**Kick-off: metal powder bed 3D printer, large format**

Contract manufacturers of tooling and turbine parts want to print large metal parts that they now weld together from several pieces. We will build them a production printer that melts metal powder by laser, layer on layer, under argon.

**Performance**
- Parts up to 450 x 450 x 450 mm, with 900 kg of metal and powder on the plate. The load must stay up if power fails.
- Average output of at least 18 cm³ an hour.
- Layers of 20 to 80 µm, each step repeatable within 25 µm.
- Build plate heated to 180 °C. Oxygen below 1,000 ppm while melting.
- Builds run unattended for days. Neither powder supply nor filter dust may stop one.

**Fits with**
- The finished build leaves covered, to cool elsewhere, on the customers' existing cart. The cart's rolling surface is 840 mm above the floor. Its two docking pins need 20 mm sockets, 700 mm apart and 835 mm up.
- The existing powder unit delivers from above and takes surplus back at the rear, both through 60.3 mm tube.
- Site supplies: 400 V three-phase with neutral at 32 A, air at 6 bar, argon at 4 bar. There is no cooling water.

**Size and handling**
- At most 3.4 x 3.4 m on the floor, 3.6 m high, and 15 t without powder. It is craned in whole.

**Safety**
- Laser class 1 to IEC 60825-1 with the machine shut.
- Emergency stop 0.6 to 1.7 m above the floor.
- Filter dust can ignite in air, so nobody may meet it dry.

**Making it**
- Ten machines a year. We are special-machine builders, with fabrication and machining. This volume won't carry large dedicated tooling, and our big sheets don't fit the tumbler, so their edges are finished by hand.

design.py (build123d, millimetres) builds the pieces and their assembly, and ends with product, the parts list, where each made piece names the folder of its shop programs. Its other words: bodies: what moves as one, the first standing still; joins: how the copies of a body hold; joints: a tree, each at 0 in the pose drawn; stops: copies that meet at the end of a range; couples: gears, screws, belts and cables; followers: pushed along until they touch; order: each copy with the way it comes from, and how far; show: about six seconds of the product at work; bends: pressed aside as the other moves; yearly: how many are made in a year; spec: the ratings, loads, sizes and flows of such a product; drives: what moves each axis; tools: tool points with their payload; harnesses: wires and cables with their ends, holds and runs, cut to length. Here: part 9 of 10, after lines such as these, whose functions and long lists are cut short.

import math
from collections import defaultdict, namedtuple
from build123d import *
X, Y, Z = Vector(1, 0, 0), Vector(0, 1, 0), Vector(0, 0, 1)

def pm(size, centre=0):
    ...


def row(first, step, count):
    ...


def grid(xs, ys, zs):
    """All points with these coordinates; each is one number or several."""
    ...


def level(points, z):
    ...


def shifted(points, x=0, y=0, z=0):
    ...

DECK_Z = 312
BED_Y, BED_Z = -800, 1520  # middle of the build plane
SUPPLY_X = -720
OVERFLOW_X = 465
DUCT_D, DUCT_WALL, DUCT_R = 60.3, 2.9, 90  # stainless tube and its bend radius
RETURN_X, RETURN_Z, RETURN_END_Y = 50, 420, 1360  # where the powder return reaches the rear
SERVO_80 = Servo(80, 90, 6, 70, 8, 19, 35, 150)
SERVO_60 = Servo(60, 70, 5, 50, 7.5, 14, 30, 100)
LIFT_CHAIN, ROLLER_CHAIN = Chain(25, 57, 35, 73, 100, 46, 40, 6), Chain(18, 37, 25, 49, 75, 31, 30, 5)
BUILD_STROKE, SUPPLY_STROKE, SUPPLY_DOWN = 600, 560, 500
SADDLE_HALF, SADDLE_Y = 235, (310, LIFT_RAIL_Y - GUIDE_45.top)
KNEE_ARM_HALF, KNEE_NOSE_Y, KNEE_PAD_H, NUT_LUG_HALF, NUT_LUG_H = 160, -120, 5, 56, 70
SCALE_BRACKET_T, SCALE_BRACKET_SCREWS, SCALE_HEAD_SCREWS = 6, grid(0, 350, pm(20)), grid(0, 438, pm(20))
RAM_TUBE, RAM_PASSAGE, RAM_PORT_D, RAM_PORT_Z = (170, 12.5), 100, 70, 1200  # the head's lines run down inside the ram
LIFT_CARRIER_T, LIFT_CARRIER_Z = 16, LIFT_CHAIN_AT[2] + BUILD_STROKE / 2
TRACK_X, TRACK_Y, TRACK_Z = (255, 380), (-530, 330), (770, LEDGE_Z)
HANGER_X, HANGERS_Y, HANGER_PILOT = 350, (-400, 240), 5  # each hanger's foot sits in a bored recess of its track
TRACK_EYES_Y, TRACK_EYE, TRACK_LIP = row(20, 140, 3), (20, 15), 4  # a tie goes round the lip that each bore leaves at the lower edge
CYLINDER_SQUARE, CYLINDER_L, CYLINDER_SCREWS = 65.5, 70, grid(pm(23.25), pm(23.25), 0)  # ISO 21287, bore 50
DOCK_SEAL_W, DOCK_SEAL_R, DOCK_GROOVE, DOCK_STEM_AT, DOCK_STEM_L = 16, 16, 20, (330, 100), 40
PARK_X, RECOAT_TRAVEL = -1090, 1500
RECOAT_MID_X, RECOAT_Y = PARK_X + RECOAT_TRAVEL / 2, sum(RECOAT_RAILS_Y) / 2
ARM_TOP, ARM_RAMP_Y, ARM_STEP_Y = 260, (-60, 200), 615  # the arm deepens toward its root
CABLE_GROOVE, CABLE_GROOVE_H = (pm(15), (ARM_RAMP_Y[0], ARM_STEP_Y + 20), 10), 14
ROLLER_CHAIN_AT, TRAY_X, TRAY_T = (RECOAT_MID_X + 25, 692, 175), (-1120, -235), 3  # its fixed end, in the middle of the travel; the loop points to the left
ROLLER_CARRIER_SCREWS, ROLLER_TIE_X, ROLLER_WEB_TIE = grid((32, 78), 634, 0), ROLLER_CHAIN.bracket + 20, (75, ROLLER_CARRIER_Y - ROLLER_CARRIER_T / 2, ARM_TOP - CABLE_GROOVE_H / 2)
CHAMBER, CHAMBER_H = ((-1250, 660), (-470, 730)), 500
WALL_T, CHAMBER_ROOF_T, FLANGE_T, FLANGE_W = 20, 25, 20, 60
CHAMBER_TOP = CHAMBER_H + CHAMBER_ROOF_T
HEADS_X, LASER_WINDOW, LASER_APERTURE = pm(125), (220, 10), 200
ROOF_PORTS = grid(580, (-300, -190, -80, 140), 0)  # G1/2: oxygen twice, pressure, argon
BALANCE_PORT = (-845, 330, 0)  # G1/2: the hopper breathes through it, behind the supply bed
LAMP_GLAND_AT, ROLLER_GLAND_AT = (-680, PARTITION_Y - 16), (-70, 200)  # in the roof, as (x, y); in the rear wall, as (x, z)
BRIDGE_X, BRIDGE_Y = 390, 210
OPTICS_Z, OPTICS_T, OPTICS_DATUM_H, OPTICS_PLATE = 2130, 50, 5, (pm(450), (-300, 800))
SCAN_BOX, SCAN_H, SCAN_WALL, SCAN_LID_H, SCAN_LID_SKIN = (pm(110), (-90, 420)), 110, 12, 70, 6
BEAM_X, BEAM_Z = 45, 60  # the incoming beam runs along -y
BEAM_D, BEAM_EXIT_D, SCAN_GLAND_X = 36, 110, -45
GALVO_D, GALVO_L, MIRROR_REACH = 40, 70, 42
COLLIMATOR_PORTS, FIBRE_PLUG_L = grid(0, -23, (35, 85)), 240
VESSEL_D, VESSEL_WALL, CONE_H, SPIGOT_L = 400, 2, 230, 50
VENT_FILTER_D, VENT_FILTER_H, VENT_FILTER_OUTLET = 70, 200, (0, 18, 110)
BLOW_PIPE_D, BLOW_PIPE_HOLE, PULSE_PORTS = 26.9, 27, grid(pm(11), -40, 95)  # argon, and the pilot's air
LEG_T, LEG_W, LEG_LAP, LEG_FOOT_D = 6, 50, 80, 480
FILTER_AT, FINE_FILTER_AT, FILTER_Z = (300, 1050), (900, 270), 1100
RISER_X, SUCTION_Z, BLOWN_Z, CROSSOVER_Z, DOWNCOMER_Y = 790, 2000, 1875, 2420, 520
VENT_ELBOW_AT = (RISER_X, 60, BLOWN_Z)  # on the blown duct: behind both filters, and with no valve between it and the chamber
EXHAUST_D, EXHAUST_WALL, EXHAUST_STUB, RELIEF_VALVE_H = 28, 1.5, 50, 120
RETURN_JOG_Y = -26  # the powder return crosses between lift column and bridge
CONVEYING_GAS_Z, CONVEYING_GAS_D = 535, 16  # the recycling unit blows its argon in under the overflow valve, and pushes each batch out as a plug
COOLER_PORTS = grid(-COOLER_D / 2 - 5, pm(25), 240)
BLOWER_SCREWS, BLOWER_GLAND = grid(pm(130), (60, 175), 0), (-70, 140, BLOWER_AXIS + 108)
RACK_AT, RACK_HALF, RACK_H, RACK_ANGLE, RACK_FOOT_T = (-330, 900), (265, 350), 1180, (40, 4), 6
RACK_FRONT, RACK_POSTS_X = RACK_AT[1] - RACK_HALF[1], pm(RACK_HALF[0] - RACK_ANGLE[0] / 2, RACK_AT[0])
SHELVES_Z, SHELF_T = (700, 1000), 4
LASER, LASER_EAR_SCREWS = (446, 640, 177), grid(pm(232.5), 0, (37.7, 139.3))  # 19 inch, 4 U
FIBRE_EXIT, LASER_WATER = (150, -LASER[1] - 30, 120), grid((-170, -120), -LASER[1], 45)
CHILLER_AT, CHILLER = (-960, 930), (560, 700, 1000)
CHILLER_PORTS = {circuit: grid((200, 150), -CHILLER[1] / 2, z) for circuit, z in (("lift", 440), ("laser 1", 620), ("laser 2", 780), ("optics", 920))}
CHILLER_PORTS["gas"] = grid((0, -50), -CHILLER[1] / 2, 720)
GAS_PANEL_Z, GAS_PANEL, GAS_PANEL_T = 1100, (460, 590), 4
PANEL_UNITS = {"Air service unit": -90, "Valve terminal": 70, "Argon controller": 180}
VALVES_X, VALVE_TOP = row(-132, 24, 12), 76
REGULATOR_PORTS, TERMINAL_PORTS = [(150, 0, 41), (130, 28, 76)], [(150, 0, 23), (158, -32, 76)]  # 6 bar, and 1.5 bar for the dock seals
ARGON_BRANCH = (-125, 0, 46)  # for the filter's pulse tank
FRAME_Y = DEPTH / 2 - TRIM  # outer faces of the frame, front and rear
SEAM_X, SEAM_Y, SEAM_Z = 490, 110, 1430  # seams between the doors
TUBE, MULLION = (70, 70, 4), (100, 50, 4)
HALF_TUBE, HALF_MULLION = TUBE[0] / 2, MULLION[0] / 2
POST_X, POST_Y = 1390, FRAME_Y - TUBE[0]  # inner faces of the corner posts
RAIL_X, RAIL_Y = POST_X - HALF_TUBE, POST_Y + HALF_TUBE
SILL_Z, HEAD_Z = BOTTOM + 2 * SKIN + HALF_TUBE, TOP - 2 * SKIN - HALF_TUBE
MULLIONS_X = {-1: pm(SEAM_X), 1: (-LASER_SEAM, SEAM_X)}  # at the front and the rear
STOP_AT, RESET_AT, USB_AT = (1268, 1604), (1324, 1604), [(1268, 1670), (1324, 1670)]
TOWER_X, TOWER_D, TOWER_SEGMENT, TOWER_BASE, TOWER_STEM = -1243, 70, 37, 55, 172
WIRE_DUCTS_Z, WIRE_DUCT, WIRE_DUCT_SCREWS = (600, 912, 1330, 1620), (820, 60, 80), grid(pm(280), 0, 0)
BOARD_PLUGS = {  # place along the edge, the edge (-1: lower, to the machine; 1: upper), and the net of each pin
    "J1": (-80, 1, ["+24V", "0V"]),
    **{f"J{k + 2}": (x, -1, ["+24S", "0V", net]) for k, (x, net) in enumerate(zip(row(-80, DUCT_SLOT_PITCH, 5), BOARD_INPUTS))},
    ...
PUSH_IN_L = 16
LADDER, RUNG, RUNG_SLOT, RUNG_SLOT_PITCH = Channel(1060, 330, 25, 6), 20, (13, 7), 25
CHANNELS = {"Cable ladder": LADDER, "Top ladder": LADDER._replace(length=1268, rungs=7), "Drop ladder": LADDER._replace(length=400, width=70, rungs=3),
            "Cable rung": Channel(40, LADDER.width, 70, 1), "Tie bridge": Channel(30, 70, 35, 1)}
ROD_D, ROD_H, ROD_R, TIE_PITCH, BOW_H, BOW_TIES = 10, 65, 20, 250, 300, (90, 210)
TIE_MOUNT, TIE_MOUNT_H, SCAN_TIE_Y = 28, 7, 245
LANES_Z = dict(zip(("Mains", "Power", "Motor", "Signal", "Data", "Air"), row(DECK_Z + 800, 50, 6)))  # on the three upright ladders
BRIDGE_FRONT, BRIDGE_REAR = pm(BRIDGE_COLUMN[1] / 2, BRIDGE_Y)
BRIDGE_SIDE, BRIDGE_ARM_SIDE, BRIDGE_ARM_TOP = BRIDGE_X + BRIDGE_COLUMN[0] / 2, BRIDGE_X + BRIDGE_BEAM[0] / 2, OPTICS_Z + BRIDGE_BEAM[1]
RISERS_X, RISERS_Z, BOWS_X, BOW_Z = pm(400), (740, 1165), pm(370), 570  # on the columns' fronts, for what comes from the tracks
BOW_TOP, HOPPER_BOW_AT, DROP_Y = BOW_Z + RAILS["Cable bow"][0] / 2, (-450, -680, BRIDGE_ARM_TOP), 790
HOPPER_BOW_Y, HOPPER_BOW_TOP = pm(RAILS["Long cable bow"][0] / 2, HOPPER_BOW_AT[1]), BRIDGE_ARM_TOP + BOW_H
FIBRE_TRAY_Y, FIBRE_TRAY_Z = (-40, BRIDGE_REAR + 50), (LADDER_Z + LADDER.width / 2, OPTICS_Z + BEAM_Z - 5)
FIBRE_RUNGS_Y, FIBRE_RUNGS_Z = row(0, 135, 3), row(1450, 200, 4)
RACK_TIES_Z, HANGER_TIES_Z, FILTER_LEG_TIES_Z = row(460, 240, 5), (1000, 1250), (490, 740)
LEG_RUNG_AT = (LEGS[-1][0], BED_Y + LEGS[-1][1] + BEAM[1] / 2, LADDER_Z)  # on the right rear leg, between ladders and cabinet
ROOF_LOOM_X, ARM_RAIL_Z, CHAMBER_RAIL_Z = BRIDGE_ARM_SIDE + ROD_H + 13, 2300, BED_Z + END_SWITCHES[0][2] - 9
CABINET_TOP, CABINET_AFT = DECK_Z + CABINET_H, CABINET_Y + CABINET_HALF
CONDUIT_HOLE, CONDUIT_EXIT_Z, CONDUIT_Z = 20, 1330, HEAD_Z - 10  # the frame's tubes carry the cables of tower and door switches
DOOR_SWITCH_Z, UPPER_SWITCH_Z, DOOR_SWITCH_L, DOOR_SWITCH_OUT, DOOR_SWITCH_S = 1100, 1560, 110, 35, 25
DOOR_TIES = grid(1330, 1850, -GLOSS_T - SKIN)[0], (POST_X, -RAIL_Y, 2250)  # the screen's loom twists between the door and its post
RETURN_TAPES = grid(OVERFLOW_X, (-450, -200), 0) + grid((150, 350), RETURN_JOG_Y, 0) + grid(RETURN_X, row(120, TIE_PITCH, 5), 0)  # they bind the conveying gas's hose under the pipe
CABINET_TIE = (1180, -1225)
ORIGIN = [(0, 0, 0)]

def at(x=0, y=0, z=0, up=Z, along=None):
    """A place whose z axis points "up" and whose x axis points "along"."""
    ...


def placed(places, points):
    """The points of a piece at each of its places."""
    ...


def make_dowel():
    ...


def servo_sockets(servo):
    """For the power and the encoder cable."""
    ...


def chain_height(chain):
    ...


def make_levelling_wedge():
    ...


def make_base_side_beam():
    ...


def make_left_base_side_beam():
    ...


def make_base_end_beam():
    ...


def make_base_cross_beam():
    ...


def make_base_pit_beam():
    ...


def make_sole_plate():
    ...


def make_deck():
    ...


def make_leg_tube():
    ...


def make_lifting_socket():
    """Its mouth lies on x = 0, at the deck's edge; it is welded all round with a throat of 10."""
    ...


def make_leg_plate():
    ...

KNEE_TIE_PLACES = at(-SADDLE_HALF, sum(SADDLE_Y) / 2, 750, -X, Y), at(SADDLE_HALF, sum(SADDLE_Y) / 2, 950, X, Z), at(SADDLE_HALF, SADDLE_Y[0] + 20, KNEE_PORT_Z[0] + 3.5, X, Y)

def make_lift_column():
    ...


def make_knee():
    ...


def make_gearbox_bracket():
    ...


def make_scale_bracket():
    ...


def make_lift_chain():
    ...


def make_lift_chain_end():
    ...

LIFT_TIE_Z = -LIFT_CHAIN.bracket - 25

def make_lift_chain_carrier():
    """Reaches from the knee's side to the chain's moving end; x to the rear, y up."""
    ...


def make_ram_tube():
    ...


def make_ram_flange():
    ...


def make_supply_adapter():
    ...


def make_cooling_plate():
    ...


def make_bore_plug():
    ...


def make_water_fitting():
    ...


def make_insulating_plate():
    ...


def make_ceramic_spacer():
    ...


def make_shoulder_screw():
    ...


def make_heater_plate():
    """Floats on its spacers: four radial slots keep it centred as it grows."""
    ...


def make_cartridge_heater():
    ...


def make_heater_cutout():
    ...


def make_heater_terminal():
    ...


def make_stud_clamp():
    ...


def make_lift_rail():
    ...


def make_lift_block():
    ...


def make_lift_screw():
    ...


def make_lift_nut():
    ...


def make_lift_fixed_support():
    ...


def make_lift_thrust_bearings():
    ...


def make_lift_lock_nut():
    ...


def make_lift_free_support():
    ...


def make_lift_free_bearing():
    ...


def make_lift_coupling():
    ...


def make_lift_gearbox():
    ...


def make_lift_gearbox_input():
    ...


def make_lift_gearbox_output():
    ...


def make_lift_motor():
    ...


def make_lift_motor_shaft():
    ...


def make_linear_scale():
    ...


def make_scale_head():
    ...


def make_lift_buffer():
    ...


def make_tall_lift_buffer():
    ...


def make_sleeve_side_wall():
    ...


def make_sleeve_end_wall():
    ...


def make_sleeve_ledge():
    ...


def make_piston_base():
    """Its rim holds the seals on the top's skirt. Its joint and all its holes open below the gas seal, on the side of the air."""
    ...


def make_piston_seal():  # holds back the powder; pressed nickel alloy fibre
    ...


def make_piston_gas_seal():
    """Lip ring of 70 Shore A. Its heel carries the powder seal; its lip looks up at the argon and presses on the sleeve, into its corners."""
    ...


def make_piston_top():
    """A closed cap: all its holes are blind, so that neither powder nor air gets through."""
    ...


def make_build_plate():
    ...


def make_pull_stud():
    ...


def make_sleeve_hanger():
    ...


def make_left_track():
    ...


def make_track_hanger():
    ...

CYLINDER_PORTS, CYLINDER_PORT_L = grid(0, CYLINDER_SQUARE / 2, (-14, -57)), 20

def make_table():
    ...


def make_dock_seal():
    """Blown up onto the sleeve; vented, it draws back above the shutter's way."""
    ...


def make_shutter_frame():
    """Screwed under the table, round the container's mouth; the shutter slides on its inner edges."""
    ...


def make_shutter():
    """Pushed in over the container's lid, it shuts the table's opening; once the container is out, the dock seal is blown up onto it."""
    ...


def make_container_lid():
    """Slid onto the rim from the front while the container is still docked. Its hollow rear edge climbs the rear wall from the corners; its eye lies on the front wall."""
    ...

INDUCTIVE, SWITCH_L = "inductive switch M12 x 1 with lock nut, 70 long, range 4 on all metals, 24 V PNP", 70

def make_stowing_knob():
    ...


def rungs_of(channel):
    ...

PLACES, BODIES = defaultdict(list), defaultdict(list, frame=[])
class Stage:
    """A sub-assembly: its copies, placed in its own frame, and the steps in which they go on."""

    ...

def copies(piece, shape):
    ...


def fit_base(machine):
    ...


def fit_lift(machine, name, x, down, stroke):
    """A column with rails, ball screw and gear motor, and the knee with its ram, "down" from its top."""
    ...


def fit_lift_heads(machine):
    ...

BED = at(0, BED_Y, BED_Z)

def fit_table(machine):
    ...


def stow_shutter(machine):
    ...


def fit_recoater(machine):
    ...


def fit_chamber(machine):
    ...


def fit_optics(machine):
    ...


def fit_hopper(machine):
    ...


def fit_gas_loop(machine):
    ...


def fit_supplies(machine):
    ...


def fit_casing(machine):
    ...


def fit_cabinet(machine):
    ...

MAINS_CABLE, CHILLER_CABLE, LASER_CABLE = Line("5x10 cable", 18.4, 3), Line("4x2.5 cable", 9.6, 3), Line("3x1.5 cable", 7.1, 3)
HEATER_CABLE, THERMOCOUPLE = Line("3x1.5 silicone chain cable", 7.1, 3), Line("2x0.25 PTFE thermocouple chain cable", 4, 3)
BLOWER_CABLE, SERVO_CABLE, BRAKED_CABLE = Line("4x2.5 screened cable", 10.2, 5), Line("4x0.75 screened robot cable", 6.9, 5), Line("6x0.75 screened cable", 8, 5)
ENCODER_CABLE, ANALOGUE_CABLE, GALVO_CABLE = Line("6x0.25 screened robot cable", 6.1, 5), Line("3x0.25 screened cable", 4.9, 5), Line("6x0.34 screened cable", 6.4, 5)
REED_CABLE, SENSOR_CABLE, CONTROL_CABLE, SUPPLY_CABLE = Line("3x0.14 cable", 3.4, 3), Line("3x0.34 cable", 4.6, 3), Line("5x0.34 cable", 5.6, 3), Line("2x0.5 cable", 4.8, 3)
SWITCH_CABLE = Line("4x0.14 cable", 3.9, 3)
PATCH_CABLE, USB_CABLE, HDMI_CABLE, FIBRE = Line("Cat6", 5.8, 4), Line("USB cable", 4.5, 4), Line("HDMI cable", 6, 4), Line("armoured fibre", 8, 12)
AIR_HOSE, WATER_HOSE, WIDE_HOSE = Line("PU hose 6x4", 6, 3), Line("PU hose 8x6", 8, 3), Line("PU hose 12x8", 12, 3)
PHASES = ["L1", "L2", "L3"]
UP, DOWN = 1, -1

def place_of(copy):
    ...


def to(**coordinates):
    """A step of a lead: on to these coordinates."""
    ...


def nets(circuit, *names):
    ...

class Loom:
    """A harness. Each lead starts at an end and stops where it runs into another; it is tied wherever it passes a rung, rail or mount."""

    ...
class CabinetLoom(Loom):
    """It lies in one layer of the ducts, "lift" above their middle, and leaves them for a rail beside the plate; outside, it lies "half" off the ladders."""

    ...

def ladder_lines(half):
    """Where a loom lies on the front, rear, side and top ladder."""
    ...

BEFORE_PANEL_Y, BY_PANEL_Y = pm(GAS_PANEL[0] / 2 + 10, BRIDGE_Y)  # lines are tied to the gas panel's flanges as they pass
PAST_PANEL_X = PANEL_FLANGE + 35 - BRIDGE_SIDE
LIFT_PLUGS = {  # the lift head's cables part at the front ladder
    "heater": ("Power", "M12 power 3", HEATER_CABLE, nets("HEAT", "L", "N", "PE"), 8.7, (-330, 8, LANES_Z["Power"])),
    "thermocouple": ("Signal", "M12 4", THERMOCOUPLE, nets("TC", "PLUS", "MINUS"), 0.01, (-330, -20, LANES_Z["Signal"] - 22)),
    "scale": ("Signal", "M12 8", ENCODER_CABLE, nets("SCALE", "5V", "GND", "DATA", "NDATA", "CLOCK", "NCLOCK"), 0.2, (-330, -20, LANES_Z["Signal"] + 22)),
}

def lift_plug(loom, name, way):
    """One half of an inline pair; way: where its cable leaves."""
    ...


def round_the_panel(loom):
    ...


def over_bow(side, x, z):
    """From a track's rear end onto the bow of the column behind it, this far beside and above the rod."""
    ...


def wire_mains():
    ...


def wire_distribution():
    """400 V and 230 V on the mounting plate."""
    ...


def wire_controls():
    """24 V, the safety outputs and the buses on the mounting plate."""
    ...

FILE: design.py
def wire_power():
    """Lasers, chiller and plate heater."""
    loom = CabinetLoom("Power", 45, 0, 10, spare=4)
    chiller = loom.end("Chiller-1", "lead", (100, -CHILLER[1] / 2, loom.lane - DECK_Z), -Y)
    loom.lead(chiller, *round_the_panel(loom), to(x=loom.side), *loom.home)
    for k in (1, 2):
        laser = loom.end(f"Fibre laser-{k}", "C19", (50 - 20 * k, -LASER[1], 45), -Y)
        loom.lead(laser, to(y=loom.rear + 100), to(z=loom.lane), to(y=loom.rear))
        loom.cable(LASER_CABLE, loom.terminal("X1", DOWN, k), laser, nets(f"LASER{k}", "L", "N", "PE"), 8)
    heater = lift_plug(loom, "heater", X)
    loom.lead(heater, Vector(80, loom.front - heater.start.Y), to(x=loom.side), *loom.home)
    loom.cable(HEATER_CABLE, loom.terminal("X1", DOWN, 3), heater, *LIFT_PLUGS["heater"][3:5])
    loom.cable(CHILLER_CABLE, loom.terminal("X1", DOWN, 4), chiller, nets("CHILLER", *PHASES, "PE"), 5.5)


def servo_plugs(loom, copy, servo):
    return [loom.end(copy, by, point, X) for by, point in zip(("M17 7", "M12 8"), servo_sockets(servo))]


def lead_roller_cables(loom):
    """Along the arm's groove, through the chain, and out by the gland in the chamber's rear wall."""
    bed, moving = Stage("bed", BED), Stage("recoater", BED * at(PARK_X))
    x, y, z = ROLLER_CHAIN_AT
    radius = ROLLER_CHAIN.radius + 4  # the two cables lie against the outer cross bars
    low, high = pm(radius, z + chain_height(ROLLER_CHAIN) / 2)
    gland = loom.hold(bed.point((ROLLER_GLAND_AT[0], CHAMBER[1][1] + WALL_T + 8, ROLLER_GLAND_AT[1])), by="Roller gland-1")
    fixed = loom.hold(bed.point((x + ROLLER_TIE_X, y, low)), tie="Chain tray-1", after="Roller chain-1")
    carried = loom.hold(moving.point((x - RECOAT_MID_X + ROLLER_TIE_X, y, high)), tie="Roller chain carrier-1", after="Roller chain-1")
    loom.lead(gland, to(y=35), to(y=0, z=BED_Z + 50), *loom.onto_front(110))
    loom.lead(fixed, X * 50, Vector(70, -20, gland[2] - fixed[2]), to(x=gland[0]), gland)
    loom.lead(carried, X * -(ROLLER_TIE_X + ROLLER_CHAIN.pitch + radius), to(z=fixed[2]), fixed, chain=True, radius=radius)
    ends = [loom.end("Recoater motor-1", "solder", (px - 4, py, pz - 9), -Z, row=Y, pitch=2.5, after="Recoater motor-1") for px, py, pz in servo_sockets(SERVO_60)]
    groove_z = ARM_TOP - CABLE_GROOVE_H / 2
    groove_start = tuple(moving.point((0, 110, groove_z)))
    for y in row(210, 140, 3):
        loom.hold(moving.point((0, y, groove_z)), by="tape", on="Recoater arm-1", after="Roller chain-1")
    web = loom.hold(moving.point(Vector(ROLLER_WEB_TIE) - Y * 6), tie="Roller chain carrier-1", after="Roller chain-1")
    for end in ends:
        loom.lead(end, to(y=BED_Y - 50), groove_start, to(y=web[1]), to(x=carried[0] + 70), to(y=carried[1], z=carried[2]), carried)
    return ends


def wire_motors():
    loom = CabinetLoom("Motor", 70, LANES_Z["Motor"] - DECK_Z - WIRE_DUCTS_Z[1], 14)
    plugs = {}
    for k, x in ((2, SUPPLY_X), (1, 0)):
        plugs[k] = servo_plugs(loom, f"Lift motor-{k}", SERVO_80)
        for plug in plugs[k]:
            clear_of_panel = [to(y=BEFORE_PANEL_Y), to(x=PAST_PANEL_X), to(x=PAST_PANEL_X + 58, y=loom.front)] if x else []
            loom.lead(plug, 40, to(y=-110, z=loom.lane), *clear_of_panel, *loom.home)
    plugs[3] = servo_plugs(loom, "Recoater motor-2", SERVO_60)
    for plug in plugs[3]:
        loom.lead(plug, to(y=0), (590, 0, BED_Z), *loom.onto_front(35))
    plugs[4] = lead_roller_cables(loom)
    for k in range(1, 5):
        line, brake = (BRAKED_CABLE, ["BRAKE", "NBRAKE"]) if k < 3 else (SERVO_CABLE, [])
        loom.cable(line, loom.terminal(f"T{k}", DOWN, 1, "pluggable 5.08 6"), plugs[k][0], nets(f"T{k}", "U", "V", "W", "PE", *brake), 4 if brake else 2.8)
        loom.cable(ENCODER_CABLE, loom.terminal(f"T{k}", DOWN, 3, "D-sub 9"), plugs[k][1], nets(f"T{k}", "5V", "GND", "DATA", "NDATA", "CLOCK", "NCLOCK"), 0.2)
    blower = loom.end("Blower-1", "lead", BLOWER_GLAND, -X)
    loom.lead(blower, to(x=loom.side, y=DROP_Y), to(z=930), to(x=loom.side + 30, z=LANES_Z["Mains"] - 10), to(x=loom.side, z=loom.lane), *loom.off_side(), *loom.home)
    loom.cable(BLOWER_CABLE, loom.terminal("T5", DOWN), blower, nets("T5", "U", "V", "W", "PE"), 5)


def wire_signals():
    """Switches, sensors and valves below and behind the chamber."""
    loom = CabinetLoom("Signal", 45, -14, 11)
    t = loom.terminal
    switches = [loom.end(copy, "lead", (0, 0, -SWITCH_L), -Z) for copy in ("Dock switch-1", "End switch-1", "End switch-2")]
    loom.lead(switches[1], to(y=BED_Y + CHAMBER[1][1] + WALL_T + ROD_H), to(x=rungs_of(LADDER)[0]), to(y=loom.front, z=BED_Z - 80), to(z=loom.lane), *loom.home[1:])
    loom.lead(switches[2], to(y=loom.front), (RISERS_X[1] + 10, 0, BED_Z - 70), *loom.onto_front(40)[1:])
    loom.lead(switches[0], to(x=TRACK_X[1] + 20, z=TRACK_Z[0]), (BOWS_X[1] + 9, -230, BOW_TOP + 3))
    for k, (side, x) in enumerate(zip((-1, 1), RISERS_X), 1):
        reeds = loom.end(f"Lock cylinder-{k}", "lead", (side * 23, CYLINDER_SQUARE / 2, -10), Y)
        loom.lead(reeds, 25, to(x=side * (TRACK_X[1] + 10), y=BED_Y - 80, z=TRACK_Z[0] - 3), *over_bow(side, side * 9, 3),
                  to(x=x + side * 5, y=BRIDGE_FRONT - ROD_H - 8), to(z=loom.lane), to(x=x + 40, y=loom.front), *loom.home)
        loom.cable(REED_CABLE, t("IO2", DOWN, 4), reeds, ["+24V", *nets(f"LOCK{k}", "IN", "OUT")])
    plugs = {name: lift_plug(loom, name, X) for name in ("thermocouple", "scale")}
    for plug in plugs.values():
        loom.lead(plug, 20, (plug.start.X + 120, loom.front, loom.lane))
    chiller = loom.end("Chiller-1", "M12 4", (100, -CHILLER[1] / 2, loom.lane - DECK_Z), -Y)
    loom.lead(chiller, *round_the_panel(loom), to(x=loom.side), *loom.home)
    valves = loom.end("Valve terminal-1", "M12 5", (-150, -20, 28), -X, ["+24V", "+24V_VALVES", "0V", "LINK_VALVES", "0V_VALVES"])
    loom.lead(valves, 25, to(y=BY_PANEL_Y, z=loom.lane))
    argon = loom.end("Argon controller-1", "M12 5", (-20, -8, 120), -X, ["+24V", "SET_ARGON", "0V", "FLOW_ARGON", "OPEN_ARGON"])
    loom.lead(argon, to(y=BY_PANEL_Y, z=loom.lane))
    filters = {k: loom.sensor(f"Pressure sensor-{k}", 75, ["+24V", "0V", f"PRESSURE{k}"]) for k in (2, 3)}
    loom.lead(filters[2], to(y=FILTER_AT[1] - VESSEL_D / 2 - ROD_H - 8), to(z=LANES_Z["Air"] + 80), to(x=480, y=820, z=loom.lane), to(x=loom.side), *loom.home)
    loom.lead(filters[3], to(x=LEG_RUNG_AT[0], y=loom.front), to(z=LANES_Z["Air"]), to(y=45, z=LANES_Z["Data"]), to(z=loom.lane), to(x=800, y=loom.front))
    loom.cable(ENCODER_CABLE, t("PLC", DOWN, 1, "D-sub 9"), plugs["scale"], *LIFT_PLUGS["scale"][3:5])
    loom.cable(CONTROL_CABLE, t("PLC", DOWN, 3), valves, loom.pins[valves.name], 0.5)
    loom.cable(THERMOCOUPLE, t("IO1", DOWN, 1), plugs["thermocouple"], *LIFT_PLUGS["thermocouple"][3:5])
    loom.cable(CONTROL_CABLE, t("IO1", DOWN, 2), argon, loom.pins[argon.name], 0.4)
    loom.cable(CONTROL_CABLE, t("IO1", DOWN, 3), chiller, ["+24V", "RUN_CHILLER", "0V", "FLOW_CHILLER"])
    for k, sensor in filters.items():
        loom.cable(ANALOGUE_CABLE, t("IO1", DOWN, 4), sensor, ["+24V", "0V", f"PRESSURE{k}"])
    for k, switch in enumerate(switches):
        loom.to_board(SENSOR_CABLE, switch, f"J{k + 2}")
    for k in (1, 2):
        laser = loom.end(f"Fibre laser-{k}", "M12 4", (110 - 20 * k, -LASER[1], 130), -Y)
        loom.lead(laser, to(y=loom.rear + 100), to(z=loom.lane), to(y=loom.rear))
        loom.to_board(CONTROL_CABLE, laser, f"J{k + 8}")


def wire_data():
    loom = CabinetLoom("Data", 45, -14, 7)
    socket = loom.end("Data socket-1", "RJ45", (0, 0, -36), -Z)
    (x, y, _), = placed([place_of("Filter leg-1")], grid(LEG_T + 4, 0, 0))
    loom.lead(socket, to(x=x - 20, y=y + 50, z=700), to(x=x, y=y, z=760), to(z=FILTER_Z), to(x=loom.side, z=loom.lane), *loom.home)
    for k in (1, 2):
        laser = loom.end(f"Fibre laser-{k}", "D-sub 9", (200, -LASER[1], 130), -Y, row=Z)
        loom.lead(laser, to(y=loom.rear + 110), to(z=loom.lane), to(y=loom.rear), to(x=loom.side))
        loom.cable(ENCODER_CABLE, loom.terminal("PC", DOWN, 9 + k, "D-sub 9"), laser, nets(f"LASER{k}", "GATE", "NGATE", "POWER", "GND", "READY", "ALARM"))
    loom.cable(PATCH_CABLE, loom.terminal("PC", DOWN, 13, "RJ45"), socket)


def wire_roof():
    """Guard lock, lamp, and the sensors of chamber and hopper."""
    loom = CabinetLoom("Roof", 40, 6, 6)
    home = [to(y=loom.root[1]), to(z=loom.top), to(x=loom.root[0]), loom.root]
    rail = to(x=ROOF_LOOM_X, z=ARM_RAIL_Z)
    lock = loom.end("Guard lock-1", "M12 5", (20, 55, 13), X, ["+24V", "A_HATCH", "0V", "B_HATCH", "LOCK_HATCH"])
    loom.lead(lock, to(x=rail["x"]), to(z=BED_Z + CHAMBER_TOP + 40), rail | to(y=BED_Y + ROOF_PORTS[0][1] - 20), *home)
    loom.cable(CONTROL_CABLE, loom.terminal("S2", DOWN), lock, loom.pins[lock.name], 0.5)
    for slot, (copy, height, net) in enumerate((("Oxygen sensor-1", 95, "OXYGEN1"), ("Oxygen sensor-2", 95, "OXYGEN2"), ("Pressure sensor-1", 75, "PRESSURE1")), 1):
        sensor = loom.sensor(copy, height, ["+24V", "0V", net])
        loom.lead(sensor, rail)
        loom.cable(ANALOGUE_CABLE, loom.terminal("IO2", DOWN, slot), sensor, ["+24V", "0V", net], 0.5)
    for copy, ref, y in (("Low level probe-1", "J5", HOPPER_BOW_Y[0]), ("High level probe-1", "J6", HOPPER_BOW_Y[0] + 2 * TIE_PITCH)):
        probe = loom.sensor(copy, 65, BOARD_PLUGS[ref][2])
        loom.lead(probe, 30, (HOPPER_BOW_AT[0], y, HOPPER_BOW_TOP + 10), to(y=HOPPER_BOW_Y[1] + 10), to(z=loom.top), to(y=loom.root[1]), *home[2:])
        loom.to_board(SENSOR_CABLE, probe, ref)
    lamp = loom.end("Chamber lamp-1", "spring", (-240, 0, 20), -X, row=Y, pitch=3.5)
    gland = loom.hold(shifted(level([LAMP_GLAND_AT], CHAMBER_TOP + 8), 0, BED_Y, BED_Z)[0], by="Lamp gland-1")
    loom.lead(lamp, to(x=gland[0]), gland[:2] + (gland[2] - 100,), to(z=OPTICS_Z), (10 - BRIDGE_ARM_SIDE - ROD_H, -330, ARM_RAIL_Z - 70), to(z=ARM_RAIL_Z), *home)
    loom.to_board(SUPPLY_CABLE, lamp, "J7", 0.7)
    purge = loom.end("Relief valve-1", "lead", (0, -32, 50), -Y)
    up_pipe = purge.start.X, VENT_ELBOW_AT[1] - EXHAUST_D / 2 - 3
    for z in (OPTICS_Z + 50, loom.top - 80):
        loom.hold((*up_pipe, z), by="tape", on="Exhaust pipe-1")
    loom.lead(purge, 25, Z * 60, (*up_pipe, OPTICS_Z), to(z=loom.top), to(y=loom.root[1]), *home[2:])
    loom.to_board(SUPPLY_CABLE, purge, "J8", 0.2)


def wire_scanners():
    loom = CabinetLoom("Scanner", 45, -10, 10, spare=11)
    for k, x in enumerate(HEADS_X, 1):
        crimped = {"fitted_in_place": True, "keyed": "numbered sleeve", "after": f"Scanner gland-{k}"}  # the housings go on behind the gland, before the lid
        head = Stage("head", at(x, BED_Y, OPTICS_Z))
        gland = loom.hold(head.point((SCAN_GLAND_X, SCAN_BOX[1][1] + 8, BEAM_Z)), by=f"Scanner gland-{k}")
        home = [gland, to(y=loom.root[1]), to(z=loom.top), to(x=loom.root[0]), loom.root]
        upright = loom.end(f"Galvanometer-{2 * k - 1}", "Micro-Fit 2x3", (X - Y).normalized() * GALVO_D / 2 + Z * (MIRROR_REACH + GALVO_L - 15), (X - Y).normalized(), row=Z, **crimped)
        lying = loom.end(f"Galvanometer-{2 * k}", "Micro-Fit 2x3", (0, 0, MIRROR_REACH + GALVO_L), Z, row=X, **crimped)
        focus = loom.end(f"Focus actuator-{k}", "Micro-Fit 2x3", (-30, 25, BEAM_Z - SCAN_WALL), -X, row=Y, **crimped)
        along_floor = [tuple(head.point((SCAN_GLAND_X, y, SCAN_WALL + TIE_MOUNT_H + 6))) for y in pm(loom.radius, SCAN_TIE_Y)]
        loom.hold((Vector(along_floor[0]) + Vector(along_floor[1])) / 2, after=crimped["after"])
        loom.lead(lying, 20, *along_floor, to(y=gland[1] - 70, z=gland[2]), *home)
        loom.lead(upright, 70, *along_floor)
        loom.lead(focus, to(x=gland[0]), *home)
        for slot, axis, end in ((2, "X", lying), (4, "Y", upright), (6, "Z", focus)):
            loom.cable(GALVO_CABLE, loom.terminal(f"A{k}", DOWN, slot, "D-sub 9"), end, nets(f"{axis}{k}", "COIL", "NCOIL", "POSA", "POSB", "AGC", "GND"), 1.5)


def wire_door():
    """Screen, buttons and sockets; the loom twists beside the hinge line of their door."""
    loom = CabinetLoom("Door", 40, -8)
    t = loom.terminal
    door_tie = loom.hold(placed(PLACES["Tie bridge"], grid(0, 0, CHANNELS["Tie bridge"].height + 9))[0])
    post_tie = loom.hold(Vector(DOOR_TIES[1]) - X * (TIE_MOUNT_H + 9))
    loom.lead(post_tie, to(z=CABINET_TOP + 16), to(x=CABINET_TIE[0] + 80, y=CABINET_TIE[1]), X * -160, (*loom.root[:2], CABINET_TOP + 130), loom.root)
    loom.lead(door_tie, Z * 50, Vector(0, 90, 150), (*post_tie[:2], post_tie[2] - 50), post_tie, slack=6, cover="spiral")
    trunk = to(x=(STOP_AT[0] + RESET_AT[0]) / 2, y=-POST_Y + 10)
    screen = [loom.end("Screen-1", by, (200, y, -45), -Z) for by, y in (("HDMI", -120), ("USB-B", -100), ("pluggable 5.08 2", -80))]
    buttons = [loom.end(f"{name} contacts-1", "ferrule", (0, 0, 41), Z, row=X, pitch=6) for name in ("Stop", "Reset")]
    sockets = [loom.end(f"USB socket-{k}", "USB-A", (0, 0, -34), -Z) for k in (1, 2)]
    for end in screen:
        loom.lead(end, to(y=trunk["y"]), trunk, to(z=1730), (*door_tie[:2], door_tie[2] - 40), door_tie)
    for end in buttons + sockets:
        loom.lead(end, 20, trunk)
    loom.cable(CONTROL_CABLE, t("S1", UP, 1), buttons[0], nets("STOP", "A1", "A2", "B1", "B2"))
    loom.cable(CONTROL_CABLE, t("S1", UP, 2), buttons[1], ["+24V", "RESET", "RESET_LAMP", "0V"])
    loom.cable(HDMI_CABLE, t("PC", DOWN, 2, "HDMI"), screen[0])
    for slot, end in enumerate([screen[1], *sockets], 3):
        loom.cable(USB_CABLE, t("PC", DOWN, slot, "USB-A"), end)
    loom.cable(SUPPLY_CABLE, t("X2", UP, 6), screen[2], ["+24V", "0V"], 1.3)


def wire_frame():
    """Tower and door switches, through the tubes of the frame; the switches are linked in series on the terminals X2."""
    loom = CabinetLoom("Frame", 28, 10)
    loom.hold((loom.root[0], -RAIL_Y, CONDUIT_Z - 90))  # from here down it is tied into a bundle
    home = [to(z=CONDUIT_Z), to(x=loom.root[0]), Z * -120, (*loom.root[:2], CABINET_TOP + 100), loom.root]
    from_rear = [to(z=CONDUIT_Z), to(x=RAIL_X), to(y=-RAIL_Y), *home[1:]]
    tower = loom.end("Tower foot-1", "spring", (0, 0, TOWER_STEM), -Z, row=X, pitch=2.5)
    for k, place in sorted(enumerate(PLACES["Door switch"]), key=lambda copy: copy[1].position.X):
        names = ["+24V", f"DOORS{k}", "0V", f"DOORS{k + 1}"]
        switch = loom.end(f"Door switch-{k + 1}", "M12 4", (0, 0, DOOR_SWITCH_OUT - DOOR_SWITCH_L), -Z, names)
        i, j = [int(math.copysign(1, v)) for v in tuple(place.position)[:2]]
        round_waist = [to(y=j * POST_Y, z=SEAM_Z + 70), to(z=SEAM_Z - 60)] * (place.position.Z > SEAM_Z)
        into_post = [*round_waist, to(y=j * RAIL_Y, z=CONDUIT_EXIT_Z), to(x=i * (POST_X + HALF_TUBE)), to(y=j * (RAIL_Y - 18), z=UPPER_SWITCH_Z), to(y=j * RAIL_Y, z=HEAD_Z - 100)]
        into_mullion = [Z * 60, to(x=MULLIONS_X[j][i > 0], z=CONDUIT_EXIT_Z - 90), to(z=CONDUIT_EXIT_Z), to(y=j * (FRAME_Y + 5 - MULLION[1] / 2)), to(y=j * RAIL_Y, z=HEAD_Z - 100)]
        loom.lead(switch, *(into_post if abs(place.position.X) > POST_X else into_mullion), *(from_rear if j > 0 else home))
        loom.cable(SWITCH_CABLE, loom.terminal("X2", DOWN, 3 + k // 3), switch, names)
    loom.lead(tower, *home)
    loom.to_board(CONTROL_CABLE, tower, "J13", 0.2)


def valve_port(loom, valve, side=1):
    return loom.port("Valve terminal-1", (VALVES_X[valve], side * 20, VALVE_TOP + PUSH_IN_L - 4), Z)


def chiller_ports(loom, circuit):
    return [loom.port("Chiller-1", point, -Y) for point in CHILLER_PORTS[circuit]]

def lay_lift_lines():
    """Heater, thermocouple, scale, cooling water and the clamp's air: through the chain, the knee and the ram."""
    loom = Loom("Lift head lines", 50)
    chain = Stage("chain", place_of("Lift chain-1"))
    fixed = loom.hold(chain.point((LIFT_TIE_Z, 0, LIFT_CHAIN.height / 2)))
    carried = loom.hold(chain.point((LIFT_TIE_Z + BUILD_STROKE / 2, 0, chain_height(LIFT_CHAIN) - 12)), tie="Lift chain carrier-1")
    plugs = {name: lift_plug(loom, name, -X) for name in LIFT_PLUGS}
    riser = RISERS_X[0] - 16, BRIDGE_FRONT - ROD_H
    home = [to(z=fixed[2] - 140), to(x=fixed[0], y=-150), to(y=fixed[1]), fixed]
    for name in ("scale", "thermocouple", "heater"):
        loom.lead(plugs[name], 10, to(x=riser[0], y=riser[1]), *home)
    air, water = valve_port(loom, 11), chiller_ports(loom, "lift")
    loom.lead(air, 30, to(y=BEFORE_PANEL_Y, z=LANES_Z["Power"]), to(x=PAST_PANEL_X), to(x=riser[0], y=riser[1], z=1100))
    for port in water:
        loom.lead(port, (-BRIDGE_SIDE - GAS_PANEL_T - 7, BY_PANEL_Y, GAS_PANEL_Z - GAS_PANEL[1] / 2 - 10), to(y=riser[1]), to(x=riser[0]))
    loom.lead(carried, to(z=LIFT_CARRIER_Z + LIFT_CHAIN.pitch + LIFT_CHAIN.radius), to(x=fixed[0]), fixed, chain=True, radius=(carried[0] - fixed[0]) / 2)
    clamp = loom.port("Stud clamp-1", ORIGIN[0], -Z)
    knee_z = KNEE_TIE_PLACES[0].position.Z
    knee_tie = loom.hold((-SADDLE_HALF - TIE_MOUNT_H - 11, BED_Y + sum(SADDLE_Y) / 2, knee_z), after="Lift chain-1")
    loom.lead(clamp, to(z=knee_z), to(x=knee_tie[0], y=BED_Y + 180), to(y=BED_Y + SADDLE_Y[1] + 25), to(x=carried[0], y=carried[1]), carried)
    into_ram = [(0, BED_Y + 130, RAM_PORT_Z), to(y=BED_Y)]
    fittings = [loom.port(f"Water fitting-{k}", (0, 0, 1), Z) for k in (1, 2)]
    terminals = [loom.end("Heater terminal-1", "ferrule", (x, 0, 20), Z, row=X, pitch=6) for x in pm(22)]
    for end in fittings + terminals:
        loom.lead(end, 30, to(x=end.start.X / 2, y=BED_Y + 195, z=RAM_PORT_Z + 30), *into_ram)
    scale = loom.end("Scale head-1", "lead", (12, SCALE_HEAD_SCREWS[0][1], -38), -Z)
    beside_knee = to(x=SADDLE_HALF + TIE_MOUNT_H + 3.5, y=BED_Y + sum(SADDLE_Y) / 2, z=1020)
    in_port = loom.hold((KNEE_ARM_HALF - 15, BED_Y + 90, KNEE_TIE_PLACES[2].position.Z), by="tape", on="Knee-1", after="Lift chain-1")
    loom.lead(scale, beside_knee, to(z=900), to(y=BED_Y + SADDLE_Y[1] + 10, z=in_port[2]), to(y=BED_Y + 280), to(x=205, y=in_port[1]),
              to(x=100), to(x=knee_tie[0] / 2, z=knee_z))
    for name, end in zip(LIFT_PLUGS, [*terminals, scale]):
        loom.cable(LIFT_PLUGS[name][2], plugs[name], end, *LIFT_PLUGS[name][3:5])
    loom.cable(AIR_HOSE, air, clamp)
    for ends in zip(water, fittings):
        loom.cable(WATER_HOSE, *ends)


def wire_heaters():
    """The four cartridges in parallel behind the cut-out; the third one's thermocouple is read."""
    loom = Loom("Heater leads", 12)
    blocks = [loom.end("Heater terminal-1", "screw", (x, -12, 12), -Y, row=X, pitch=4) for x in (-33, -19, 19, 33, 0)]
    cartridges = [loom.end(f"Cartridge heater-{k}", "lead", (0, 6, 10), Y) for k in range(1, 5)]
    cutout = loom.end("Heater cutout-1", "lead", (0, 8, 10), Y)
    line = to(y=cutout.start.Y, z=blocks[0].start.Z - 30)
    loom.lead(cartridges[0], line, to(x=cartridges[3].start.X), cartridges[3])
    for end in (*cartridges[1:3], cutout):
        loom.lead(end, line, to(x=-end.start.X or 50))
    for end in blocks:
        loom.lead(end, line, to(x=-end.start.X or 50))
    loom.wire(blocks[-1], cutout, nets("HEAT", "L") + nets("CUTOUT", "L"), 1.5, 8.7, "PTFE")
    for poles, cartridge in zip(blocks, cartridges):
        loom.wire(poles, cartridge, nets("CUTOUT", "L") + nets("HEAT", "N", "PE"), 0.75, 2.2, "PTFE")
    loom.wire(blocks[-1], cartridges[2], LIFT_PLUGS["thermocouple"][3], 0.5, 0.01, "PTFE")


def actuator_port(loom, number, side):
    return loom.port(f"Valve body-{number}", (100, side * 65, 0), Y * side)


def lay_air():
    """From the valve terminal: forward to what lies under the table, back to the filter, and up to the hopper."""
    front, rear, side, _ = ladder_lines(9)
    lane, comb = LANES_Z["Air"], -BRIDGE_SIDE - GAS_PANEL_T - VALVE_TOP - 70
    loom = Loom("Table air", 35)
    ports = [valve_port(loom, valve, side) for valve, side in ((6, 1), (7, 1), (8, 1), (9, 1), (9, -1), (10, 1), (10, -1))]
    ends = [actuator_port(loom, 1, -1)] + [loom.port(f"Dock seal-{k}", (*DOCK_STEM_AT, DOCK_GROOVE), -Z) for k in (1, 2)]
    collets = shifted(CYLINDER_PORTS, y=CYLINDER_PORT_L - 2)
    ends += [loom.end(f"Lock cylinder-{k}", "fitting", point, Y, after=f"Lock cylinder-{k}") for k in (1, 2) for point in collets]
    under_track, rail_y, valves_z = TRACK_Z[0] - 8, BRIDGE_FRONT - ROD_H - 10, GAS_PANEL_Z + PANEL_UNITS["Valve terminal"]
    home = [to(y=20, z=valves_z), to(y=ports[0].start.Y), ports[0]]
    right = [*over_bow(1, 0, 13), to(x=RISERS_X[1] - 8, y=rail_y), to(z=lane), to(x=RISERS_X[1] - 55, y=front), to(x=-360),
             to(x=-430, y=BEFORE_PANEL_Y), to(z=LANES_Z["Signal"]), to(x=-590), to(x=comb, y=20), *home]
    left = [*over_bow(-1, 0, 13), to(x=RISERS_X[0] + 8, y=rail_y), to(z=1030), to(y=BEFORE_PANEL_Y, z=LANES_Z["Mains"]), to(x=comb), *home]
    loom.lead(ends[0], 60, to(x=TRACK_X[1], y=BED_Y + TRACK_EYES_Y[1] - 50, z=under_track), *right)
    for port in ports[1:]:
        loom.lead(port, to(x=comb, z=valves_z), Y * -loom.radius)
    for end in ends[3:]:
        x = math.copysign(TRACK_X[1], end.start.X)
        loom.lead(end, to(x=x, y=BED_Y + TRACK_EYES_Y[0] - 30, z=under_track), *(left if x < 0 else right))
    for seal, hand in zip(ends[1:3], (1, -1)):
        loom.lead(seal, (hand * (TRACK_X[1] + 10), BED_Y + HANGERS_Y[1], HANGER_TIES_Z[1] + 70), to(z=under_track), (hand * TRACK_X[1], BED_Y + TRACK_EYES_Y[-1], under_track))
    for port, end in zip(ports, ends):
        loom.cable(AIR_HOSE, port, end)

    loom = Loom("Filter air", 35)
    ports, ends = [valve_port(loom, valve) for valve in (3, 2, 1, 0)], [actuator_port(loom, 6, 1), actuator_port(loom, 5, -1), actuator_port(loom, 4, -1)]
    branch, (tank, pilot) = loom.port("Argon controller-1", ARGON_BRANCH, Z), [loom.port("Pulse tank-1", point, -Y) for point in PULSE_PORTS]
    rail = to(x=FILTER_AT[0] + 11, y=FILTER_AT[1] - VESSEL_D / 2 - ROD_H)
    home = [to(y=rear), to(x=PAST_PANEL_X + 100), to(x=PAST_PANEL_X, y=BY_PANEL_Y), to(x=comb), to(y=BY_PANEL_Y - 40, z=ports[0].start.Z), to(y=ports[0].start.Y), ports[0]]
    loom.lead(pilot, rail | to(z=CROSSOVER_Z - 120), to(z=lane), to(x=side), *home)
    loom.lead(ends[0], to(y=rail["y"]), rail, Z * -loom.radius)
    loom.lead(ends[1], to(x=440, y=810), rail | to(z=1800))
    (x, y, _), = placed([place_of("Filter leg-1")], grid(LEG_T + 4, -15, 0))
    loom.lead(ends[2], to(x=x + 55), to(x=x, y=y, z=950), to(z=FILTER_Z), to(x=side, z=lane), *home)
    for port in ports[1:]:
        loom.lead(port, to(x=comb), Y * loom.radius)
    loom.lead(tank, rail | to(z=CROSSOVER_Z - 120), Z * -loom.radius)
    loom.lead(branch, to(x=comb), to(y=BY_PANEL_Y, z=lane), to(x=PAST_PANEL_X))
    for port, end in zip([*ports, branch], [*ends, pilot, tank]):
        loom.cable(AIR_HOSE, port, end)

    loom = Loom("Hopper air", 35)
    ports, ends = [valve_port(loom, valve) for valve in (5, 4)], [actuator_port(loom, 2, -1), actuator_port(loom, 3, -1)]
    arm_rail = to(x=-BRIDGE_ARM_SIDE - ROD_H - 11, z=ARM_RAIL_Z)
    loom.lead(ends[0], to(y=-700), to(x=SUPPLY_X, y=-600), arm_rail | to(y=-570), to(y=60), to(x=-BRIDGE_SIDE - ROD_H - 11, y=BRIDGE_Y), to(z=1500), (comb - 15, ports[0].start.Y, 1380), to(z=ports[0].start.Z), ports[0])
    loom.lead(ends[1], 55, (HOPPER_BOW_AT[0] - 11, HOPPER_BOW_AT[1] - 40, HOPPER_BOW_TOP), to(y=HOPPER_BOW_Y[1]), to(z=BRIDGE_ARM_TOP + 50), arm_rail | to(z=BRIDGE_ARM_TOP), arm_rail)
    loom.lead(ports[1], to(x=comb - 15), to(y=ports[0].start.Y, z=1280), Z * 100)
    for port, end in zip(ports, ends):
        loom.cable(AIR_HOSE, port, end)


def hose(name, line, first, second, *stops):
    """One line between two ports, each given as its copy, place and way."""
    loom = Loom(name, line.d * (line.bend + 1) + PUSH_IN_L)
    ends = [loom.port(*port) if line != FIBRE else loom.end(port[0], "mould", *port[1:]) for port in (first, second)]
    loom.lead(ends[0], *stops, ends[1])
    loom.cable(line, *ends)
    return loom


def lay_gas():
    front, *_ = ladder_lines(7)
    beside, rack_rail = (ROD_D + WIDE_HOSE.d) / 2 + 0.5, DECK_Z + RACK_FOOT_T + ROD_H

    def under_rack(x, z, post_x, top):
        """Along the rack's rail and up a front post."""
        return [to(x=RACK_AT[0] + x, y=1250, z=rack_rail + z), to(y=RACK_FRONT - 7), to(x=post_x), to(z=top)]

    unions = [(f"Bulkhead union-{k}", (0, 0, -8), -Z) for k in (1, 2, 3)]
    hose("Air supply", WIDE_HOSE, unions[0], ("Air service unit-1", (-110, 0, 41), -X),
         *under_rack(-beside, 0, RACK_POSTS_X[0] - 10, RACK_TIES_Z[1] + 70), to(y=BY_PANEL_Y - 30, z=GAS_PANEL_Z + PANEL_UNITS["Air service unit"]))
    hose("Air link", WIDE_HOSE, ("Air service unit-1", REGULATOR_PORTS[0], X), ("Valve terminal-1", TERMINAL_PORTS[0], X))
    _, (_, y, z) = placed(PLACES["Valve terminal"], TERMINAL_PORTS)
    hose("Seal air link", AIR_HOSE, ("Air service unit-1", REGULATOR_PORTS[1], Z), ("Valve terminal-1", TERMINAL_PORTS[1], Z), 65, to(y=y, z=z))
    hose("Argon supply", WIDE_HOSE, unions[1], ("Argon controller-1", (-140, 0, 26), -X),
         *under_rack(0, beside, RACK_POSTS_X[0] + 5, RACK_TIES_Z[2] + 70), to(y=BY_PANEL_Y + 25, z=GAS_PANEL_Z + PANEL_UNITS["Argon controller"]))
    hose("Argon feed", WIDE_HOSE, ("Argon controller-1", (140, 0, 26), X), ("Argon inlet-1", (0, 0, 10), Z),
         to(y=-35), to(x=-480, z=LANES_Z["Data"]), to(x=-390, y=front), to(x=370), to(x=470, z=LANES_Z["Air"]), to(x=BRIDGE_SIDE + ROD_H), to(y=BRIDGE_Y - beside),
         to(z=OPTICS_Z + 10), to(x=BRIDGE_ARM_SIDE + ROD_H, y=50, z=ARM_RAIL_Z - beside), to(y=-580), to(x=ROOF_PORTS[-1][0], y=BED_Y + ROOF_PORTS[-1][1]))
    hose("Hopper balance", WIDE_HOSE, ("Hopper vent filter-1", VENT_FILTER_OUTLET, Y), ("Argon inlet-2", (0, 0, 10), Z), to(x=BALANCE_PORT[0], y=BED_Y + BALANCE_PORT[1]))
    under_pipe = RETURN_Z - (DUCT_D + WIDE_HOSE.d + 1) / 2
    loom = hose("Conveying gas", WIDE_HOSE, unions[2], ("Conveying gas union-1", (0, 0, 12), Z),
                (RETURN_X, 1200, under_pipe), to(y=RETURN_JOG_Y), to(x=OVERFLOW_X), to(y=-540), (OVERFLOW_X + 110, BED_Y + 130, CONVEYING_GAS_Z - 60))
    for point in level(RETURN_TAPES, under_pipe):
        loom.hold(point, by="tape", on="Powder return pipe-1")


def lay_cooler_water():
    loom = Loom("Gas cooler water", 45)
    _, rear, _, _ = ladder_lines(8)
    lane = LANES_Z["Mains"] + RUNG_SLOT_PITCH
    ports, ends = chiller_ports(loom, "gas"), [loom.port("Gas cooler-1", point, -X) for point in COOLER_PORTS]
    drop = (BRIDGE_SIDE - 20, ends[0].start.Y, ends[0].start.Z + 220)
    for port in ports[::-1]:
        loom.lead(port, to(y=BY_PANEL_Y), to(z=lane), to(x=PAST_PANEL_X), to(x=PAST_PANEL_X + 100, y=rear), to(x=400), drop, to(z=ends[0].start.Z), ends[0])
    loom.lead(ends[1], 110, (*drop[:2], drop[2] - 140), drop)
    for pair in zip(ports, ends):
        loom.cable(WATER_HOSE, *pair)


def lay_water_and_fibres():
    on_tray, beam_z = FIBRE_TRAY_Y[1] + 5, OPTICS_Z + BEAM_Z
    for k, x in enumerate(HEADS_X, 1):
        for name, source, port, y in zip(("flow", "return"), CHILLER_PORTS[f"laser {k}"], LASER_WATER, (515, 500)):
            hose(f"Laser {k} water {name}", WIDE_HOSE, ("Chiller-1", source, -Y), (f"Fibre laser-{k}", port, -Y),
                 to(y=y), to(x=RACK_AT[0] + port[0], z=DECK_Z + SHELVES_Z[k - 1] + port[2]))
        hose(f"Optics water {('flow', 'return')[-k]}", WATER_HOSE, ("Chiller-1", CHILLER_PORTS["optics"][-k], -Y), (f"Collimator-{k}", COLLIMATOR_PORTS[1], -Y),
             (pm(8, RACK_POSTS_X[0])[k - 1], RACK_FRONT - 5, RACK_TIES_Z[-1] - 50 - 10 * k), to(z=RACK_TIES_Z[-1] + 90 - 15 * k),
             (k * RUNG_SLOT_PITCH - 200, on_tray, FIBRE_RUNGS_Z[1] - 50 - 20 * k), to(z=beam_z - 65), Vector(0, -65, 65), to(y=FIBRE_TRAY_Y[0] - 10),
             to(x=x + BEAM_X, y=-210, z=beam_z + 90), to(y=BED_Y + SCAN_BOX[1][1] + COLLIMATOR_PORTS[1][2]))
        hose(f"Fibre {k}", FIBRE, (f"Fibre laser-{k}", FIBRE_EXIT, -Y), (f"Collimator-{k}", (0, 0, FIBRE_PLUG_L), Z),
             to(y=on_tray + 25), (x + BEAM_X, on_tray, FIBRE_RUNGS_Z[k - 1] - 120), to(z=beam_z))
    hose("Optics water link", WATER_HOSE, *[(f"Collimator-{k}", COLLIMATOR_PORTS[0], -Y) for k in (1, 2)])


MACHINE = Stage("machine")
fit_base(MACHINE)
fit_lift(MACHINE, "build", 0, 0, BUILD_STROKE)
fit_lift(MACHINE, "supply", SUPPLY_X, SUPPLY_DOWN, SUPPLY_STROKE)
fit_lift_heads(MACHINE)
fit_table(MACHINE)
fit_recoater(MACHINE)
fit_chamber(MACHINE)
fit_optics(MACHINE)
fit_hopper(MACHINE)
fit_gas_loop(MACHINE)
fit_supplies(MACHINE)
stow_shutter(MACHINE)
fit_cabinet(MACHINE)
fit_casing(MACHINE)
wire_mains()
wire_distribution()
wire_controls()
wire_power()
wire_motors()
wire_signals()
wire_data()
wire_roof()
wire_scanners()
wire_door()
wire_frame()
wire_heaters()
lay_lift_lines()
lay_air()
lay_gas()
lay_cooler_water()
lay_water_and_fibres()

if __name__ == "__main__":
    assembly = Compound(children=[
        *copies("Base side beam", make_base_side_beam()),  # Base side beam
        *copies("Left base side beam", make_left_base_side_beam()),  # Left base side beam
        *copies("Base end beam", make_base_end_beam()),  # Base end beam
        *copies("Base cross beam", make_base_cross_beam()),  # Base cross beam
        *copies("Base pit beam", make_base_pit_beam()),  # Base pit beam
        *copies("Sole plate", make_sole_plate()),  # Sole plate
        *copies("Deck", make_deck()),  # Deck
        *copies("Leg tube", make_leg_tube()),  # Leg tube
        *copies("Leg plate", make_leg_plate()),  # Leg plate
        *copies("Lifting socket", make_lifting_socket()),  # Lifting socket
        *copies("Levelling wedge", make_levelling_wedge()),  # Levelling wedge
        *copies("Lift column", make_lift_column()),  # Lift column
        *copies("Lift rail", make_lift_rail()),  # Lift rail
        *copies("Gearbox bracket", make_gearbox_bracket()),  # Gearbox bracket
        *copies("Lift block", make_lift_block()),  # Lift block
        *copies("Knee", make_knee()),  # Knee
        *copies("Lift screw", make_lift_screw()),  # Lift screw
        *copies("Lift nut", make_lift_nut()),  # Lift nut
        *copies("Lift fixed support", make_lift_fixed_support()),  # Lift fixed support
        *copies("Lift thrust bearings", make_lift_thrust_bearings()),  # Lift thrust bearings
        *copies("Lift lock nut", make_lift_lock_nut()),  # Lift lock nut
        *copies("Lift free support", make_lift_free_support()),  # Lift free support
        *copies("Lift free bearing", make_lift_free_bearing()),  # Lift free bearing
        *copies("Lift coupling", make_lift_coupling()),  # Lift coupling
        *copies("Lift gearbox", make_lift_gearbox()),  # Lift gearbox
        *copies("Lift gearbox input", make_lift_gearbox_input()),  # Lift gearbox input
        *copies("Lift gearbox output", make_lift_gearbox_output()),  # Lift gearbox output
        *copies("Lift motor", make_lift_motor()),  # Lift motor
        *copies("Lift motor shaft", make_lift_motor_shaft()),  # Lift motor shaft
        *copies("Scale bracket", make_scale_bracket()),  # Scale bracket
        *copies("Linear scale", make_linear_scale()),  # Linear scale
        *copies("Scale head", make_scale_head()),  # Scale head
        *copies("Lift chain carrier", make_lift_chain_carrier()),  # Lift chain carrier
        *copies("Lift chain", make_lift_chain()),  # Lift chain
        *copies("Lift chain end", make_lift_chain_end()),  # Lift chain end
        *copies("Ram flange", make_ram_flange()),  # Ram flange
        *copies("Ram tube", make_ram_tube()),  # Ram tube
        *copies("Lift buffer", make_lift_buffer()),  # Lift buffer
        *copies("Tall lift buffer", make_tall_lift_buffer()),  # Tall lift buffer
        *copies("Cooling plate", make_cooling_plate()),  # Cooling plate
        *copies("Bore plug", make_bore_plug()),  # Bore plug
        *copies("Water fitting", make_water_fitting()),  # Water fitting
        *copies("Stud clamp", make_stud_clamp()),  # Stud clamp
        *copies("Insulating plate", make_insulating_plate()),  # Insulating plate
        *copies("Ceramic spacer", make_ceramic_spacer()),  # Ceramic spacer
        *copies("Shoulder screw", make_shoulder_screw()),  # Shoulder screw
        *copies("Heater plate", make_heater_plate()),  # Heater plate
        *copies("Cartridge heater", make_cartridge_heater()),  # Cartridge heater
        *copies("Heater cutout", make_heater_cutout()),  # Heater cutout
        *copies("Heater terminal", make_heater_terminal()),  # Heater terminal
        *copies("Supply adapter", make_supply_adapter()),  # Supply adapter
        *copies("Table", make_table()),  # Table
        *copies("Dowel", make_dowel()),  # Dowel
        *copies("Dock seal", make_dock_seal()),  # Dock seal
        *copies("Shutter frame", make_shutter_frame()),  # Shutter frame
        *copies("Shutter", make_shutter()),  # Shutter
        *copies("Container lid", make_container_lid()),  # Container lid
        *copies("Stowing knob", make_stowing_knob()),  # Stowing knob
        *copies("Sleeve ledge", make_sleeve_ledge()),  # Sleeve ledge
        *copies("Sleeve end wall", make_sleeve_end_wall()),  # Sleeve end wall
        *copies("Sleeve side wall", make_sleeve_side_wall()),  # Sleeve side wall
        *copies("Piston base", make_piston_base()),  # Piston base
        *copies("Piston gas seal", make_piston_gas_seal()),  # Piston gas seal
        *copies("Piston seal", make_piston_seal()),  # Piston seal
        *copies("Piston top", make_piston_top()),  # Piston top
        *copies("Sleeve hanger", make_sleeve_hanger()),  # Sleeve hanger
        *copies("Pull stud", make_pull_stud()),  # Pull stud
        *copies("Build plate", make_build_plate()),  # Build plate
        *copies("Track hanger", make_track_hanger()),  # Track hanger
        *copies("Left track", make_left_track()),  # Left track
